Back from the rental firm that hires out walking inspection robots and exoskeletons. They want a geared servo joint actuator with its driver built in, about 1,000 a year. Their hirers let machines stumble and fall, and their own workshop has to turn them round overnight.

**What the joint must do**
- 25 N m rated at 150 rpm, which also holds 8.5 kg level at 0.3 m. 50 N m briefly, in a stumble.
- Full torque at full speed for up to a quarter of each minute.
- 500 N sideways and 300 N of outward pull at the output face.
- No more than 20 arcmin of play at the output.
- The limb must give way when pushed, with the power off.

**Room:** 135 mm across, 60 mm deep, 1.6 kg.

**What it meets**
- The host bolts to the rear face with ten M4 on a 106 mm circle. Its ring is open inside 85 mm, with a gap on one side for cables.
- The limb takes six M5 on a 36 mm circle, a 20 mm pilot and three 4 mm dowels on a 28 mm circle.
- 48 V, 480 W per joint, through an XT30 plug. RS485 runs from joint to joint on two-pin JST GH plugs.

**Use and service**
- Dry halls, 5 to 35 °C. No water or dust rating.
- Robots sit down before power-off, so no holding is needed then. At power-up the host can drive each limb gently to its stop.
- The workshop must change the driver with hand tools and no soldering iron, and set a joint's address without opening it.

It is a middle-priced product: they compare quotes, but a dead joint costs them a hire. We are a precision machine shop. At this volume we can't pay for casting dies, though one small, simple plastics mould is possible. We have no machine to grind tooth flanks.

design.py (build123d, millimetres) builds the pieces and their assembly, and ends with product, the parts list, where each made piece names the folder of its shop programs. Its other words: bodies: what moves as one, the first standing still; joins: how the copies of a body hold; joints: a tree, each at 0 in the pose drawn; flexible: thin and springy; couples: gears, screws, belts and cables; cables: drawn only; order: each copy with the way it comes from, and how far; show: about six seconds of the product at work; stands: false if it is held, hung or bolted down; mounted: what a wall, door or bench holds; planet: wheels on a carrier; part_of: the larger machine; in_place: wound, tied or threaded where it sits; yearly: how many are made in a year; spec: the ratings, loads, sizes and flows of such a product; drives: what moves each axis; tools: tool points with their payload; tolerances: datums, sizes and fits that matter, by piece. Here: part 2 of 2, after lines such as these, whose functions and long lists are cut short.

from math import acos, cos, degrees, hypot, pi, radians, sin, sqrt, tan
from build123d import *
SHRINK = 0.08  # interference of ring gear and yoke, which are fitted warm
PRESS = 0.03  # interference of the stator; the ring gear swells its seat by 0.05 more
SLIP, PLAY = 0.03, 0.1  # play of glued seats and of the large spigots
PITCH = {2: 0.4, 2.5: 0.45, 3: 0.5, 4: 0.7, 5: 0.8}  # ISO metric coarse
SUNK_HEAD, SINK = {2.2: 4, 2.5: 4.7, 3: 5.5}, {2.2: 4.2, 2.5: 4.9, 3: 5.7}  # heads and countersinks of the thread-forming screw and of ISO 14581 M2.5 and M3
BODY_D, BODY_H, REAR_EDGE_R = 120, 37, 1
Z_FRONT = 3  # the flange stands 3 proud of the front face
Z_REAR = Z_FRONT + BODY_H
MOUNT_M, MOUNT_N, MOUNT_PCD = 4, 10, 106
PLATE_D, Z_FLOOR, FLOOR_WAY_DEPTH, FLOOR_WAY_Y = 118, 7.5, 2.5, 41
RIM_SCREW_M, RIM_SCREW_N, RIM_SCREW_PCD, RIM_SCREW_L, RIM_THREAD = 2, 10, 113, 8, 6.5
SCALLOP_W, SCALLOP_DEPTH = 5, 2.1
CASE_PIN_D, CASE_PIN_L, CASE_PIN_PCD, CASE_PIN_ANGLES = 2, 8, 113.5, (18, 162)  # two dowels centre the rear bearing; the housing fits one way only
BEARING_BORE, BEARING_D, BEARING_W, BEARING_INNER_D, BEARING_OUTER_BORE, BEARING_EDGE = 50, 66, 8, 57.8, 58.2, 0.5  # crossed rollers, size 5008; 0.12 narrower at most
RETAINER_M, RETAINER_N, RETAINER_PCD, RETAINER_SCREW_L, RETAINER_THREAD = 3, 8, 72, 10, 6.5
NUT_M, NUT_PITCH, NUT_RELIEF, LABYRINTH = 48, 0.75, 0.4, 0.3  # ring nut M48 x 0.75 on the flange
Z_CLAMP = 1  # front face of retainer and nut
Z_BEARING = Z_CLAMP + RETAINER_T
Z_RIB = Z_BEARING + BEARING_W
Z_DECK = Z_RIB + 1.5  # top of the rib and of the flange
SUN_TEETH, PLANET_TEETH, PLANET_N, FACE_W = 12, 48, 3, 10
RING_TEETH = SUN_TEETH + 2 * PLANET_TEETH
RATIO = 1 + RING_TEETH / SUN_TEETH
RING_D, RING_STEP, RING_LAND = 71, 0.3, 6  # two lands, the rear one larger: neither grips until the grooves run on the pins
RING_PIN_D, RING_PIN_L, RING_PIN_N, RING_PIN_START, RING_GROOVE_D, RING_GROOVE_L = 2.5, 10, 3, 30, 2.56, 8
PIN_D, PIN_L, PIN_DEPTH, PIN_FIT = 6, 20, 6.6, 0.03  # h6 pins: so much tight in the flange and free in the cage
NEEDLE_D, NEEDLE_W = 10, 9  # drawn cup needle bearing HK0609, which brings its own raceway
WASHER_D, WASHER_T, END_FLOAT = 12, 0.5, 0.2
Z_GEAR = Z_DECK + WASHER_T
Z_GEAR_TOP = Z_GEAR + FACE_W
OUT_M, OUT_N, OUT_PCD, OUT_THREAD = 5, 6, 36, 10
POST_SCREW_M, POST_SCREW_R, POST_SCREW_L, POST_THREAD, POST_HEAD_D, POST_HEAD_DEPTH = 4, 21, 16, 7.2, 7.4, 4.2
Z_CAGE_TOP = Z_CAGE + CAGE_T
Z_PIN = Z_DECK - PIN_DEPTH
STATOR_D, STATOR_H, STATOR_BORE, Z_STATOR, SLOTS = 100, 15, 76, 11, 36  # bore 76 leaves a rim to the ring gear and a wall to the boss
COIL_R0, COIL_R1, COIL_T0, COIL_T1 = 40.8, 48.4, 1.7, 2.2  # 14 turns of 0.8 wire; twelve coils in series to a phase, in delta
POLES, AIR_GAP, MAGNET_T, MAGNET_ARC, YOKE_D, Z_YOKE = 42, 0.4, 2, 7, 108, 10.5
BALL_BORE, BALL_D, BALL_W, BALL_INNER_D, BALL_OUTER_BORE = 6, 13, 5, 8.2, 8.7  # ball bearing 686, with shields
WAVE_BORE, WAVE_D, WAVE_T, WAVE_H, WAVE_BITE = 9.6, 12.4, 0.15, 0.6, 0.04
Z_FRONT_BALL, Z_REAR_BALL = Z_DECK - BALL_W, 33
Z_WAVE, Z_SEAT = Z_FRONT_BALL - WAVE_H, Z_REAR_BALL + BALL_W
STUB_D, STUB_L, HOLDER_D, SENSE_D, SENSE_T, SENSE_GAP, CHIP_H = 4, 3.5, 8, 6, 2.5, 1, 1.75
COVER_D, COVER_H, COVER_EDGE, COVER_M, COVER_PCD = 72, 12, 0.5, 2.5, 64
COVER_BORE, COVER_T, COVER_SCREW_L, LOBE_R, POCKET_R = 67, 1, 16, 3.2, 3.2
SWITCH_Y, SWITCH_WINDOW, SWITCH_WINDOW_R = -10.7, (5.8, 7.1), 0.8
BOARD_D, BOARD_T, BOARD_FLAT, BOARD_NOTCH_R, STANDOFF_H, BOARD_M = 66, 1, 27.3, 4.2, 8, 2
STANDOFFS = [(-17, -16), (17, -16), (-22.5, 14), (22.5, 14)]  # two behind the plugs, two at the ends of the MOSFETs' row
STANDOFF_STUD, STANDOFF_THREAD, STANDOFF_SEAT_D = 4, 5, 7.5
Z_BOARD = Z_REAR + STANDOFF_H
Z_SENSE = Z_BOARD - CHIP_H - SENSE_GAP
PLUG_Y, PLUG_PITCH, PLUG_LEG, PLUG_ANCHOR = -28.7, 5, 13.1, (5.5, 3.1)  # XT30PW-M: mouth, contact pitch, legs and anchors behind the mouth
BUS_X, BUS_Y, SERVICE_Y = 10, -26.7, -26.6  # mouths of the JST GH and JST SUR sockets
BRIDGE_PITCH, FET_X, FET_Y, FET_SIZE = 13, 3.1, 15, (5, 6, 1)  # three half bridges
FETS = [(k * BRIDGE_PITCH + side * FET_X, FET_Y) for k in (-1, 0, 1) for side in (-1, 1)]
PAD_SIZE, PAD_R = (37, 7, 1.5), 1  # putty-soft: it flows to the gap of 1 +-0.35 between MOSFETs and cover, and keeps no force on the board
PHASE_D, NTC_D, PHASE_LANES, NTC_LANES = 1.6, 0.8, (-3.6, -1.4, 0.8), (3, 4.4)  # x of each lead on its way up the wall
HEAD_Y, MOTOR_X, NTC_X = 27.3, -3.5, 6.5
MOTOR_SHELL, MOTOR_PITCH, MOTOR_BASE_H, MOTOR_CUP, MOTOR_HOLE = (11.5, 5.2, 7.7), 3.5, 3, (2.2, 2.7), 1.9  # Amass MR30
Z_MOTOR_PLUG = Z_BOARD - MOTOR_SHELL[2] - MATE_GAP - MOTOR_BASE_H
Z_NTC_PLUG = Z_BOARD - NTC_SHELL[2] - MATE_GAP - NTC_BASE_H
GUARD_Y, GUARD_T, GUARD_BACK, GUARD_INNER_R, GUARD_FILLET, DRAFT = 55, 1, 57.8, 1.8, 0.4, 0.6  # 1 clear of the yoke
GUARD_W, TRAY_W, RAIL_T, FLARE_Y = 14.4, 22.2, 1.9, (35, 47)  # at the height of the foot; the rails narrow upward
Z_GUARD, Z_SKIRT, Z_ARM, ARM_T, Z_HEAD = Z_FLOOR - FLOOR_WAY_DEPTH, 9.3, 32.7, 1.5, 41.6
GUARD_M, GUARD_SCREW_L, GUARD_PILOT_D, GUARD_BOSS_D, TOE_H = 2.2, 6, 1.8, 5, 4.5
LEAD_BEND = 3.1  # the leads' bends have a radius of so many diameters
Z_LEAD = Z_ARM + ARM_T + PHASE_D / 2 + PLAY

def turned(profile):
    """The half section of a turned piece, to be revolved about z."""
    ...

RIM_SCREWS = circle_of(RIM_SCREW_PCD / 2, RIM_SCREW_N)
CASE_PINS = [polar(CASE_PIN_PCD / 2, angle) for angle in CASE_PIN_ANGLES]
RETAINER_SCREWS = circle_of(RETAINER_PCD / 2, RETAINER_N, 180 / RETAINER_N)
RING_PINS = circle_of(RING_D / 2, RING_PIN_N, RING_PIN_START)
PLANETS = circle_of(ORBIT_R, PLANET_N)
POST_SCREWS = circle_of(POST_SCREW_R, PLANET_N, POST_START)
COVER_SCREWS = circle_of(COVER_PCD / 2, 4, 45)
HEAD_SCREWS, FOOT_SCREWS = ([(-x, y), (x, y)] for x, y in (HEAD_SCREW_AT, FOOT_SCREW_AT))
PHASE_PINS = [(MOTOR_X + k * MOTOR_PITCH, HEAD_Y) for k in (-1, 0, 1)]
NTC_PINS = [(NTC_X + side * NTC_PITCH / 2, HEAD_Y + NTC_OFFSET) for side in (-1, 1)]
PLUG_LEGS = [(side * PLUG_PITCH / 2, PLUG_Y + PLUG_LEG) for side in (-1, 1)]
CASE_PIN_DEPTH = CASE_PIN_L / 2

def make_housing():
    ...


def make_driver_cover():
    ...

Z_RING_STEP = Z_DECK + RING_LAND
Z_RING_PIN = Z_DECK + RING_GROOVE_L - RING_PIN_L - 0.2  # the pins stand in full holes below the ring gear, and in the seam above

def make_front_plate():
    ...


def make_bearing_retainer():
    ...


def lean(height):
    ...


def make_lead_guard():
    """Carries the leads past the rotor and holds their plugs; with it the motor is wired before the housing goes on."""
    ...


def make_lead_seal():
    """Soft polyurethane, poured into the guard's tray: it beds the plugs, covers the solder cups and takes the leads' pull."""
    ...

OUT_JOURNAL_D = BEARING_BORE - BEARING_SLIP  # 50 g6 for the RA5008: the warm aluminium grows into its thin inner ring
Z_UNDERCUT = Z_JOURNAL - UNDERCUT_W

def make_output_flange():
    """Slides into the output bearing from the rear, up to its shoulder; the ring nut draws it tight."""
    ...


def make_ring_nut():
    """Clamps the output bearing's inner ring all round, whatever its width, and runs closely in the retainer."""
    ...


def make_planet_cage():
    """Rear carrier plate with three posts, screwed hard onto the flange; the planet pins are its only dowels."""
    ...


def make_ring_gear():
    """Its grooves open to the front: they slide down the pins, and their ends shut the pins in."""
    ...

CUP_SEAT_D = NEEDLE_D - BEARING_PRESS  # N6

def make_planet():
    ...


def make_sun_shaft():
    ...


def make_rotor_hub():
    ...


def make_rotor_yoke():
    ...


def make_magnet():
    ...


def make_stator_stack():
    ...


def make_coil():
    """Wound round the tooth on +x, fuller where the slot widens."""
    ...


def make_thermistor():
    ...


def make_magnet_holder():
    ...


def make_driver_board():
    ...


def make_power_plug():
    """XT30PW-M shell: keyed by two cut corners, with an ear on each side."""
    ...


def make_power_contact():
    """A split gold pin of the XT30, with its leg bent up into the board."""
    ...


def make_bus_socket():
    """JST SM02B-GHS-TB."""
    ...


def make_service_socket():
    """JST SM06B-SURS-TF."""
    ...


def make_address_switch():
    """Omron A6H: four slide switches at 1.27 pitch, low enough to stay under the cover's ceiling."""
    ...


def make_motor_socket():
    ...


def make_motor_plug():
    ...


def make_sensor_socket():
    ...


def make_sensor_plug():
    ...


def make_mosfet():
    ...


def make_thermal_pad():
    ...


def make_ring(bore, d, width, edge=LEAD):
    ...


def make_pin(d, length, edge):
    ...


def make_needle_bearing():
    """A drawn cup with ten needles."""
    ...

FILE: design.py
def make_wave_washer():
    rise = WAVE_H + WAVE_BITE - WAVE_T
    with BuildPart() as washer:
        with BuildSketch(Plane.XZ):
            with BuildLine():
                for lift in (0, WAVE_T):
                    ThreePointArc((-WAVE_D / 2, rise + lift), (0, lift), (WAVE_D / 2, rise + lift))
                for x in (-WAVE_D / 2, WAVE_D / 2):
                    Line((x, rise), (x, rise + WAVE_T))
            make_face()
        extrude(amount=WAVE_D, both=True)
        Cylinder(WAVE_D / 2 - 0.01, 4, mode=Mode.INTERSECT)
        Cylinder(WAVE_BORE / 2, 4, mode=Mode.SUBTRACT)
    return washer.part


def make_cap_screw(m, length, head_d, head_h, key):
    with BuildPart() as screw:
        revolve(turned([(0, -length), (m, -length, 0.1 * m), (m, 0), (head_d, 0), (head_d, head_h, 0.1 * m), (0, head_h)]), Axis.Z)
        with BuildSketch(Plane.XY.offset(head_h)):
            RegularPolygon(key / 2, 6, major_radius=False)
        extrude(amount=-0.55 * head_h, mode=Mode.SUBTRACT)
    return screw.part


def make_pan_screw(length):
    """ISO 7045 M2."""
    with BuildPart() as screw:
        revolve(turned([(0, -length), (2, -length, 0.2), (2, 0), (4, 0), (4, 1.6, 0.8), (0, 1.6)]), Axis.Z)
        with Locations((0, 0, 1.6)):
            Box(2, 0.5, 2, mode=Mode.SUBTRACT)
            Box(0.5, 2, 2, mode=Mode.SUBTRACT)
    return screw.part


def sunk(m):
    """How far a countersunk head lies under its face."""
    return (SINK[m] - SUNK_HEAD[m]) / 2


def make_sunk_screw(m, length, key):
    with BuildPart() as screw:
        revolve(turned([(0, -length), (m, -length, 0.1 * m), (m, (m - SUNK_HEAD[m]) / 2), (SUNK_HEAD[m], 0), (0, 0)]), Axis.Z)
        with BuildSketch():  # hexalobular recess
            Circle(key / 2)
            with PolarLocations(0.56 * key, 6):
                Circle(0.2 * key, mode=Mode.SUBTRACT)
        extrude(amount=-0.4 * m, mode=Mode.SUBTRACT)
    return screw.part


def make_standoff():
    with BuildPart() as standoff:
        with BuildSketch():
            RegularPolygon(2, 6, major_radius=False)
        extrude(amount=STANDOFF_H)
        Cylinder(BOARD_M / 2, STANDOFF_STUD, align=(Align.CENTER, Align.CENTER, Align.MAX))
        with Locations((0, 0, STANDOFF_H)):
            Hole(BOARD_M / 2, STANDOFF_THREAD)
    return standoff.part


def at(places, z, flip=False):
    return [Location((x, y, z), (180 * flip, 0, 0)) for x, y in places]


def around(count, z, start=0):
    return [Location((0, 0, z), start + k * 360 / count) for k in range(count)]


if __name__ == "__main__":
    planet, needle_bearing, washer = make_planet(), make_needle_bearing(), make_ring(PIN_D + 0.1, WASHER_D, WASHER_T, 0)
    coil, magnet, fet = make_coil(), make_magnet(), make_mosfet()
    ball_inner, ball_outer = make_ring(BALL_BORE, BALL_INNER_D, BALL_W, 0.15), make_ring(BALL_OUTER_BORE, BALL_D, BALL_W, 0.15)
    planet_pin, ring_pin, case_pin = make_pin(PIN_D, PIN_L, 0.5), make_pin(RING_PIN_D, RING_PIN_L, 0.2), make_pin(CASE_PIN_D, CASE_PIN_L, 0.2)
    rim_screw = make_cap_screw(RIM_SCREW_M, RIM_SCREW_L, 3.8, 2, 1.5)
    cage_screw = make_cap_screw(POST_SCREW_M, POST_SCREW_L, 7, 4, 3)
    retainer_screw = make_sunk_screw(RETAINER_M, RETAINER_SCREW_L, 2.8)
    cover_screw = make_sunk_screw(COVER_M, COVER_SCREW_L, 2.4)
    guard_screw = make_sunk_screw(GUARD_M, GUARD_SCREW_L, 1.75)
    pan_screw, standoff, contact, bus_socket = make_pan_screw(4), make_standoff(), make_power_contact(), make_bus_socket()
    z_top = Z_BOARD + BOARD_T
    assembly = Compound(children=[
        Location() * make_housing(),  # Housing-1
        Location((0, 0, Z_REAR)) * make_driver_cover(),  # Driver cover-1
        *[place * cover_screw for place in at(COVER_SCREWS, Z_REAR + COVER_H - sunk(COVER_M))],  # Cover screw
        Location() * make_front_plate(),  # Front plate-1
        *[place * rim_screw for place in at(RIM_SCREWS, Z_FRONT + SCALLOP_DEPTH, True)],  # Rim screw
        *[place * case_pin for place in at(CASE_PINS, Z_FLOOR - CASE_PIN_DEPTH)],  # Case dowel
        Location() * make_bearing_retainer(),  # Bearing retainer-1
        *[place * retainer_screw for place in at(RETAINER_SCREWS, Z_CLAMP + sunk(RETAINER_M), True)],  # Retainer screw
        Location((0, 0, Z_BEARING)) * make_ring(BEARING_OUTER_BORE, BEARING_D, BEARING_W, BEARING_EDGE),  # Output bearing outer ring-1
        Location((0, 0, Z_BEARING)) * make_ring(BEARING_BORE, BEARING_INNER_D, BEARING_W, BEARING_EDGE),  # Output bearing inner ring-1
        Location() * make_output_flange(),  # Output flange-1
        Location() * make_ring_nut(),  # Ring nut-1
        Location() * make_planet_cage(),  # Planet cage-1
        *[place * cage_screw for place in at(POST_SCREWS, Z_CAGE_TOP - POST_HEAD_DEPTH)],  # Cage screw
        *[place * planet_pin for place in at(PLANETS, Z_PIN)],  # Planet pin
        *[place * washer for place in at(PLANETS, Z_DECK) + at(PLANETS, Z_GEAR_TOP + END_FLOAT)],  # Thrust washer
        *[place * needle_bearing for place in at(PLANETS, Z_GEAR + (END_FLOAT + FACE_W - NEEDLE_W) / 2)],  # Needle bearing
        *[place * Rot(Z=180 / PLANET_TEETH) * planet for place in at(PLANETS, Z_GEAR + END_FLOAT / 2)],  # Planet
        Location((0, 0, 0), -180 / RING_TEETH) * make_ring_gear(),  # Ring gear-1
        *[place * ring_pin for place in at(RING_PINS, Z_RING_PIN)],  # Ring pin
        Location() * make_sun_shaft(),  # Sun shaft-1
        *[place * ball_inner for place in at([(0, 0)], Z_FRONT_BALL) + at([(0, 0)], Z_REAR_BALL)],  # Rotor bearing inner ring
        *[place * ball_outer for place in at([(0, 0)], Z_FRONT_BALL) + at([(0, 0)], Z_REAR_BALL)],  # Rotor bearing outer ring
        Location((0, 0, Z_WAVE)) * make_wave_washer(),  # Wave washer-1
        Location() * make_rotor_hub(),  # Rotor hub-1
        Location() * make_rotor_yoke(),  # Rotor yoke-1
        *[place * magnet for place in around(POLES // 2, Z_STATOR)],  # North magnet
        *[place * magnet for place in around(POLES // 2, Z_STATOR, 360 / POLES)],  # South magnet
        Location((0, 0, Z_STATOR), 180 / SLOTS) * make_stator_stack(),  # Stator stack-1
        *[place * coil for place in around(SLOTS, Z_STATOR + STATOR_H / 2, 180 / SLOTS)],  # Coil
        Location((sum(NTC_LANES) / 2, COIL_R0 + 1.5, Z_STATOR - COIL_T1)) * make_thermistor(),  # Thermistor-1
        Location() * make_magnet_holder(),  # Magnet holder-1
        Location((0, 0, Z_SENSE - SENSE_T)) * make_pin(SENSE_D, SENSE_T, 0.15),  # Encoder magnet-1
        Location() * make_lead_guard(),  # Lead guard-1
        *[place * guard_screw for place in at(FOOT_SCREWS, Z_FRONT + sunk(GUARD_M), True) + at(HEAD_SCREWS, Z_REAR - sunk(GUARD_M))],  # Guard screw
        Location((MOTOR_X, HEAD_Y, Z_MOTOR_PLUG)) * make_motor_plug(),  # Motor plug-1
        Location((NTC_X, HEAD_Y, Z_NTC_PLUG)) * make_sensor_plug(),  # Sensor plug-1
        Location() * make_lead_seal(),  # Lead seal-1
        *[place * standoff for place in at(STANDOFFS, Z_REAR)],  # Standoff
        Location((0, 0, Z_BOARD)) * make_driver_board(),  # Driver board-1
        *[place * pan_screw for place in at(STANDOFFS, z_top)],  # Board screw
        Location((0, PLUG_Y, Z_BOARD)) * make_power_plug(),  # Power plug-1
        *[place * contact for place in at([(x, PLUG_Y) for x, y in PLUG_LEGS], Z_BOARD)],  # Power contact
        *[place * bus_socket for place in at([(-BUS_X, BUS_Y), (BUS_X, BUS_Y)], Z_BOARD)],  # Bus socket
        Location((MOTOR_X, HEAD_Y, Z_BOARD)) * make_motor_socket(),  # Motor socket-1
        Location((NTC_X, HEAD_Y, Z_BOARD)) * make_sensor_socket(),  # Sensor socket-1
        Location((0, SERVICE_Y, z_top)) * make_service_socket(),  # Service socket-1
        Location((0, SWITCH_Y, z_top)) * make_address_switch(),  # Address switch-1
        *[place * fet for place in at(FETS, z_top)],  # MOSFET
        Location((0, FET_Y, Z_REAR + COVER_H - COVER_T - PAD_SIZE[2])) * make_thermal_pad(),  # Thermal pad-1
    ])


# ---------------------------------------------------------------- product
def copies(name, count, first=1):
    return [f"{name}-{k}" for k in range(first, first + count)]


def joined(names, other, how):
    return [[name, other, how] for name in names]


def put(names, side=1, travel=40):
    """An assembly step along the axis: from the rear (1) or from the front (-1)."""
    return {"put": [names] if isinstance(names, str) else names, "from": [0, 0, side], "travel": travel}


def made(folder, material, finish):
    return {"folder": folder, "material": material, "finish": finish}


def thread(male, m, z0, z1, pitch=None):
    return {"male": male, "d": m, "pitch": pitch or PITCH[m], "from": [0, 0, z0], "to": [0, 0, z1]}


def band(d, z, size):
    """The tolerance of the round seat of that diameter at that height."""
    return {"at": [d / 2, 0, z], "size": size}


def lead(d, finish, start_y, lane, x, ending):
    """From the winding along the front plate, up the guard's channel and across its tray to the plug."""
    out, bend, y = [0, 1, 0], LEAD_BEND * PHASE_D, GUARD_Y + GUARD_T + PHASE_D / 2 + PLAY
    low, foot = Z_GUARD + PHASE_D / 2 + 0.05, y + lean(Z_ARM - Z_SKIRT) - PLAY / 2
    way = [(lane, start_y, Z_STATOR - COIL_T1 - d / 2, out), (lane, foot - bend, low, out), (lane, foot, low + bend, UP), (lane, y, Z_LEAD - bend, UP),
           (lane, y - bend, Z_LEAD, INWARD), (x, FLARE_Y[0], Z_LEAD, INWARD), *[(x, *point) for point in ending]]
    return {"d": d, "finish": finish, "through": [["case", point, heading] for *point, heading in way]}


UP, INWARD = [0, 0, 1], [0, -1, 0]
NTC_BEND = LEAD_BEND * NTC_D
BLACK = "#2c2c31 anodised aluminium"
POWER_PLUG, OUTPUT_BEARING = "XT30PW-M power plug 15 A, 30 A peak", "crossed roller bearing RA5008UU 50x66x8"
MAGNETS = copies("North magnet", POLES // 2) + copies("South magnet", POLES // 2)
BOARD_PARTS = ["Service socket-1", "Address switch-1", *copies("MOSFET", len(FETS))]
HANGING_PARTS = ["Power plug-1", *copies("Power contact", 2), *copies("Bus socket", 2), "Motor socket-1", "Sensor socket-1"]
LEAD_PLUGS = ["Motor plug-1", "Sensor plug-1"]
AXIS = {"at": [0, 0, 0], "axis": [0, 0, 1]}

product = {
    "name": "48 V 25 N m planetary joint actuator with RS485 driver",
    "yearly": 1000,
    "part_of": "exoskeleton or legged robot",
    "stands": False,
    "mounted": ["Housing-1"],
    "pieces": {
        "Housing": made("housing", "aluminium 6061-T6", BLACK),
        "Driver cover": made("driver_cover", "aluminium 6061-T6", BLACK),
        "Front plate": made("front_plate", "aluminium 6061-T6", BLACK),
        "Bearing retainer": made("bearing_retainer", "mild steel S235", "zinc steel"),
        "Output flange": {**made("output_flange", "aluminium 7075-T6", "aluminium"), "threads": [thread(True, NUT_M, 0, Z_UNDERCUT, NUT_PITCH)]},
        "Ring nut": {**made("ring_nut", "aluminium 6061-T6", BLACK), "threads": [thread(False, NUT_M, Z_CLAMP, Z_BEARING, NUT_PITCH)]},
        "Planet cage": made("planet_cage", "aluminium 7075-T6", "aluminium"),
        "Ring gear": made("ring_gear", "alloy steel 42CrMo4", "steel"),
        "Planet": made("planet", "case-hardening steel 16MnCr5", "steel"),
        "Sun shaft": made("sun_shaft", "case-hardening steel 16MnCr5", "steel"),
        "Rotor hub": made("rotor_hub", "aluminium 6061-T6", "aluminium"),
        "Rotor yoke": made("rotor_yoke", "mild steel S235", "zinc steel"),
        "Magnet holder": made("magnet_holder", "brass C360", "brass"),
        "Lead guard": made("lead_guard", "PBT-GF30 V0", "black plastic"),
        "Thermal pad": made("thermal_pad", "silicone", "#8fa9c4 rubber"),
        "Driver board": made("driver_board", "FR4", "black plastic"),
        "Stator stack": {"bought": "motor stator core 10015, 36 slots, 0.2 mm sheets, epoxy coated", "material": "silicon steel", "finish": "#3f7a55 paint", "grams": 210},  # from a maker of cores, with this bore
        "Coil": {"bought": "motor winding, 14 turns of 0.8 mm enamelled copper wire", "material": "copper", "finish": "copper", "grams": 2.7},  # bought as wire and wound on from tooth to tooth
        "North magnet": {"bought": "arc magnet N45SH 6.3x2x15, north inward", "material": "NdFeB", "finish": "nickel", "grams": 1.4},
        "South magnet": {"bought": "arc magnet N45SH 6.3x2x15, south inward", "material": "NdFeB", "finish": "nickel", "grams": 1.4},
        "Thermistor": {"bought": "NTC thermistor 10k, film type", "finish": "black plastic", "grams": 0.02},
        "Lead seal": {"bought": "soft thixotropic polyurethane potting compound, Shore A 40", "material": "rubber", "finish": "white rubber", "grams": 0.3},
        "Encoder magnet": {"bought": "MAGNET 6x2.5"},  # magnetised across its diameter
        "Output bearing outer ring": {"bought": OUTPUT_BEARING, "material": "bearing steel 100Cr6", "finish": "steel", "grams": 44},
        "Output bearing inner ring": {"bought": OUTPUT_BEARING, "material": "bearing steel 100Cr6", "finish": "steel", "grams": 36},
        "Rotor bearing inner ring": {"bought": "BEARING 686"},
        "Rotor bearing outer ring": {"bought": "BEARING 686"},
        "Needle bearing": {"bought": "drawn cup needle roller bearing HK0609 6x10x9", "material": "steel", "finish": "steel", "grams": 2.5},
        "Planet pin": {"bought": "hardened ground dowel pin 6x20 h6", "material": "bearing steel 100Cr6", "finish": "steel", "grams": 4.4},
        "Thrust washer": {"bought": "DIN 988 hardened shim washer 6x12x0.5", "material": "spring steel", "finish": "steel", "grams": 0.3},
        "Wave washer": {"bought": "wave spring washer 9.6x12.4x0.15, free height 1.3", "material": "spring steel", "finish": "blackened steel", "flexible": True},
        "Ring pin": {"bought": "ISO2338 2.5x10"},
        "Case dowel": {"bought": "ISO2338 2x8"},
        "Rim screw": {"bought": "ISO4762 M2x8", "finish": "blackened steel"},
        "Cage screw": {"bought": "ISO4762 M4x16", "finish": "blackened steel"},
        "Retainer screw": {"bought": "ISO 14581 countersunk hexalobular screw M3x10", "material": "steel", "finish": "blackened steel", "grams": 0.6, "threads": [thread(True, RETAINER_M, -1.3, -RETAINER_SCREW_L)]},
        "Cover screw": {"bought": "ISO 14581 countersunk hexalobular screw M2.5x16", "material": "steel", "finish": "blackened steel", "grams": 0.6, "threads": [thread(True, COVER_M, -1.1, -COVER_SCREW_L)]},
        "Guard screw": {"bought": "countersunk hexalobular thread-forming screw for plastics 2.2x6", "material": "steel", "finish": "blackened steel", "grams": 0.2,
                        "threads": [thread(True, GUARD_M, -0.9, -GUARD_SCREW_L, -1)]},
        "Board screw": {"bought": "ISO7045 M2x4"},
        "Standoff": {"bought": "hexagon standoff M2x8, male-female", "material": "brass", "finish": "brass", "grams": 0.8,
                     "threads": [thread(True, BOARD_M, 0, -STANDOFF_STUD), thread(False, BOARD_M, STANDOFF_H, STANDOFF_H - STANDOFF_THREAD)]},
        "Power plug": {"bought": POWER_PLUG, "material": "PA6", "finish": "#f0a81e plastic", "grams": 0.5},
        "Power contact": {"bought": POWER_PLUG, "material": "brass", "finish": "gold", "grams": 0.4},
        "Bus socket": {"bought": "JST GH socket SM02B-GHS-TB", "material": "PA6", "finish": "#e6dca6 plastic", "grams": 0.15},
        "Motor plug": {"bought": "MR30-FB plug, 3 ways, 15 A, 30 A peak", "material": "PA6", "finish": "#f0a81e plastic", "grams": 1.2},
        "Motor socket": {"bought": "MR30PB-M upright board socket, 3 ways, 15 A, 30 A peak", "material": "PA6", "finish": "#f0a81e plastic", "grams": 1.1},
        "Sensor plug": {"bought": "JST PH plug PHR-2 with crimp contacts", "material": "PA6", "finish": "white plastic", "grams": 0.1},
        "Sensor socket": {"bought": "JST PH socket B2B-PH-K-S", "material": "PA6", "finish": "white plastic", "grams": 0.1},
        "Service socket": {"bought": "JST SUR socket SM06B-SURS-TF", "material": "PA6", "finish": "#cfd0b0 plastic", "grams": 0.1},
        "Address switch": {"bought": "DIP switch A6H-4102, 4 ways", "material": "PA6", "finish": "#b9854a plastic", "grams": 0.1},
        "MOSFET": {"bought": "MOSFET BSC040N10NS5 100 V 4 mOhm", "finish": "black plastic", "grams": 0.1},
    },
    "bodies": {
        "case": ["Housing-1"],
        "output": ["Output flange-1", "Ring nut-1", "Planet cage-1", "Output bearing inner ring-1", "Rotor bearing outer ring-1", "Wave washer-1",
                   *copies("Cage screw", PLANET_N), *copies("Planet pin", PLANET_N), *copies("Thrust washer", 2 * PLANET_N)],
        "rotor": ["Sun shaft-1", "Rotor hub-1", "Rotor yoke-1", *MAGNETS, *copies("Rotor bearing inner ring", 2), "Magnet holder-1", "Encoder magnet-1"],
        **{f"planet {k}": [f"Planet-{k}", f"Needle bearing-{k}"] for k in range(1, PLANET_N + 1)},
    },
    # The ring nut and all screws in metal are set with medium threadlocker; the nut carries no torque.
    "joins": [
        *joined(["Ring gear-1", "Stator stack-1", "Output bearing outer ring-1", *copies("Ring pin", RING_PIN_N)], "Front plate-1", "press"),  # the stator is bonded as well
        *joined(copies("Coil", SLOTS), "Stator stack-1", "glue"),  # varnished
        ["Thermistor-1", f"Coil-{SLOTS // 4}", "glue"],
        *joined(copies("Case dowel", len(CASE_PINS)), "Housing-1", "glue"),  # anaerobic retaining compound in masked, reamed holes: no press fit strains the thin wall beside the rotor
        *joined(["Lead seal-1", *LEAD_PLUGS], "Lead guard-1", "glue"),
        *joined(copies("Planet pin", PLANET_N), "Output flange-1", "press"),
        *[[f"Needle bearing-{k}", f"Planet-{k}", "press"] for k in range(1, PLANET_N + 1)],
        *joined(["Rotor hub-1", *copies("Rotor bearing inner ring", 2)], "Sun shaft-1", "press"),
        ["Rotor yoke-1", "Rotor hub-1", "press"],  # bonded as well
        *joined(MAGNETS, "Rotor yoke-1", "glue"),
        *joined(["Sun shaft-1", "Encoder magnet-1"], "Magnet holder-1", "glue"),
        *joined(BOARD_PARTS + HANGING_PARTS[1:], "Driver board-1", "solder"),
        ["Thermal pad-1", "Driver cover-1", "glue"],  # by its adhesive back
    ],
    "tolerances": {
        "Front plate": {"features": [band(RING_D, Z_GEAR + 1, "JS7"), band(RING_D + RING_STEP, Z_GEAR_TOP - 1, "JS7"), band(STATOR_BORE + PRESS, Z_RING_STEP, "js7")]},
        "Ring gear": {"features": [band(RING_D + SHRINK, Z_GEAR + 1, "js7"), band(RING_D + RING_STEP + SHRINK, Z_GEAR_TOP - 1, "js7")]},
        "Output flange": {"features": [band(OUT_JOURNAL_D, Z_RIB - 1, "h6")]},
        "Planet": {"features": [band(CUP_SEAT_D, FACE_W / 2, [-0.006, 0.003])]},  # 10 N6 for the HK0609
    },
    "joints": [
        {"name": "output", "type": "hinge", "on": "case", "moves": "output", **AXIS},
        {"name": "rotor", "type": "hinge", "on": "case", "moves": "rotor", **AXIS},
        *[{"name": f"planet {k}", "type": "hinge", "on": "output", "moves": f"planet {k}", "at": [x, y, Z_GEAR], "axis": [0, 0, 1]} for k, (x, y) in enumerate(PLANETS, 1)],
    ],
    "couples": [
        *[{"follows": f"planet {k}", "drive": "output", "ratio": -RING_TEETH / PLANET_TEETH, "between": [f"Planet-{k}", "Ring gear-1"], "planet": True} for k in range(1, PLANET_N + 1)],
        {"follows": "rotor", "drive": "output", "ratio": RATIO, "between": ["Sun shaft-1", "Planet-1"], "planet": True},
    ],
    # 0.227 N m/A x 12.3 A x 10 x 0.9 = 25 N m, which at 150 rpm takes 44 V of the 45.6 V that the bridges give; 25 A for 50 N m, up to 100 rpm
    # Heat: 28 W when it holds 25 N m, up to 87 W at 150 rpm. The case alone sheds 0.7 W/K, so the rated point is for 30% of each minute;
    # it is continuous on a metal link that takes 1.5 W/K more. The driver lowers the current from 110 C in the winding.
    "drives": [{"joint": "output", "by": ["Stator stack-1", "Rotor yoke-1"], "rated": 25, "peak": 50, "speed": 900, "brake": False}],
    "tools": [{"on": "Output flange-1", "at": [0, 0, 0], "payload_kg": 8.5}],
    # Rails:   48 V, 10 A rated and 15 A briefly, from the host through the XT30 plug J1 (fuse, precharge and stop contactor are the host's)
    #          link: 28 ceramics of 10 uF 100 V, 84 uF at 48 V; with 40 kHz PWM each takes 0.2 A of ripple rated and 0.4 A at peak, at 0.3 V rms
    #          12 V, 0.2 A from the LM5164, for the three gate drivers and the next converter
    #          3.3 V, 0.1 A from the AP63203 step-down converter (0.06 W lost), for processor, angle chip, current amplifiers and RS485 transceiver
    # Motor:   three half bridges of 100 V MOSFETs with 2 mOhm shunts, 25 A peak; three 18 AWG PTFE leads and the MR30 plug to J5
    # Sensors: winding thermistor to an ADC input by two 28 AWG leads and the PH plug to J6; the MT6816 angle chip is on the board itself
    #          it reads the rotor, so its angle repeats each 36 degrees of output: after power-up the host homes the joint against its limb's stop, at low current
    # Bus:     RS485 in and out on J2 and J3; the joint has no brake, fan or stop button
    # Service: with the cover off, the board comes off its four screws and pulls off both plugs; the housing then lifts off and leaves the wiring on the motor
    "cables": [
        *[lead(PHASE_D, colour, COIL_R1 - 4, lane, x, [(y + MOTOR_CUP[0] / 2, Z_LEAD, INWARD)])
          for lane, (x, y), colour in zip(PHASE_LANES, PHASE_PINS, ("red plastic", "yellow plastic", "blue plastic"))],
        *[lead(NTC_D, "white plastic", COIL_R0 + 2.5, lane, x, [(y + NTC_BEND, Z_LEAD, INWARD), (y, Z_LEAD + NTC_BEND, UP), (y, Z_NTC_PLUG, UP)])
          for lane, (x, y) in zip(NTC_LANES, NTC_PINS)],
    ],
    "order": [
        {"put": ["Front plate-1"]},
        put(copies("Ring pin", RING_PIN_N)),
        put("Ring gear-1"),  # into the warmed boss; the pins clock it before it grips
        {"group": "stator", "steps": [{"put": ["Stator stack-1"]}, {"put": copies("Coil", SLOTS), "in_place": "wound"}, put("Thermistor-1", -1)]},
        put("@stator"),  # its leads, cut to length and with their plugs, lie outward in the plate's groove
        put(["Output bearing outer ring-1", "Output bearing inner ring-1"], -1),
        put("Bearing retainer-1", -1),
        put(copies("Retainer screw", RETAINER_N), -1),  # crosswise, to 0.4 N m
        {"group": "carrier", "steps": [{"put": ["Output flange-1"]}, put(copies("Planet pin", PLANET_N)), put("Wave washer-1"),  # the press's sleeve stops on the flange and sets the pins' height
                                       put(["Rotor bearing outer ring-1", "Rotor bearing inner ring-1"])]},
        put("@carrier"),  # it slides into the output bearing's inner ring
        put("Ring nut-1", -1),  # to 25 N m, about 3 kN; the flange is held by its dowel holes
        put(copies("Thrust washer", PLANET_N)),
        *[step for k in range(1, PLANET_N + 1) for step in ({"group": f"planet {k}", "steps": [{"put": [f"Planet-{k}"]}, put(f"Needle bearing-{k}")]}, put(f"@planet {k}"))],
        put(copies("Thrust washer", PLANET_N, PLANET_N + 1)),
        put("Planet cage-1"),  # after teeth and needles are greased
        put(copies("Cage screw", PLANET_N)),  # to 3 N m
        {"group": "rotor", "steps": [{"put": ["Rotor hub-1"]}, put("Rotor yoke-1", -1), put(MAGNETS, -1), put("Sun shaft-1", -1),  # each magnet slides up the yoke between two fingers
                                     put(["Rotor bearing outer ring-2", "Rotor bearing inner ring-2"])]},
        put("@rotor"),  # in a guide, against the magnets' pull; the front bearing's inner ring is backed through the flange
        {"put": ["Lead guard-1"], "from": [0, 1, 0], "travel": 50},  # along the groove, astride the leads
        put(copies("Guard screw", len(FOOT_SCREWS)), -1),
        put(LEAD_PLUGS),  # swung up and over, which lays the leads into the open channel
        {"put": ["Lead seal-1"], "in_place": "poured"},
        {"group": "housing", "steps": [{"put": ["Housing-1"]}, put(copies("Case dowel", len(CASE_PINS)), -1)]},
        put("@housing", travel=50),  # the guard's head comes up through its slot
        put(copies("Rim screw", RIM_SCREW_N), -1),
        put(copies("Guard screw", len(HEAD_SCREWS), len(FOOT_SCREWS) + 1)),
        put("Magnet holder-1"),
        put("Encoder magnet-1"),
        put(copies("Standoff", len(STANDOFFS))),
        {"group": "driver", "steps": [{"put": ["Driver board-1"]}, put(BOARD_PARTS), put(HANGING_PARTS[:3], -1), put(HANGING_PARTS[3:], -1)]},  # all but the plugs with legs are reflowed with the board's other parts
        put("@driver"),  # straight down onto both plugs
        put(copies("Board screw", len(STANDOFFS))),
        {"group": "cover", "steps": [{"put": ["Driver cover-1"]}, put("Thermal pad-1", -1)]},
        put("@cover"),
        put(copies("Cover screw", len(COVER_SCREWS))),
    ],
    "show": [{"move": {"output": 120}, "seconds": 1.5}, {"move": {"output": -90}, "seconds": 2}, {"move": {"output": 360}, "seconds": 2.5}],
    "spec": {
        "size": [BODY_D, BODY_D, Z_REAR + COVER_H],
        "grams": 1450,
        "volts": 48,
        "watts": 480,
        "mates": [["Housing-1", f"PCD {MOUNT_PCD}"], ["Output flange-1", f"PCD {OUT_PCD:.0f}"]],
        "loads": [{"joint": "output", "newton_metres": 25},
                  {"on": "Output flange-1", "newtons": 500, "way": [1, 0, 0], "at": [0, 0, 0]},
                  {"on": "Output flange-1", "newtons": 300, "way": [0, 0, -1], "at": [0, 0, 0]}],
    },
}
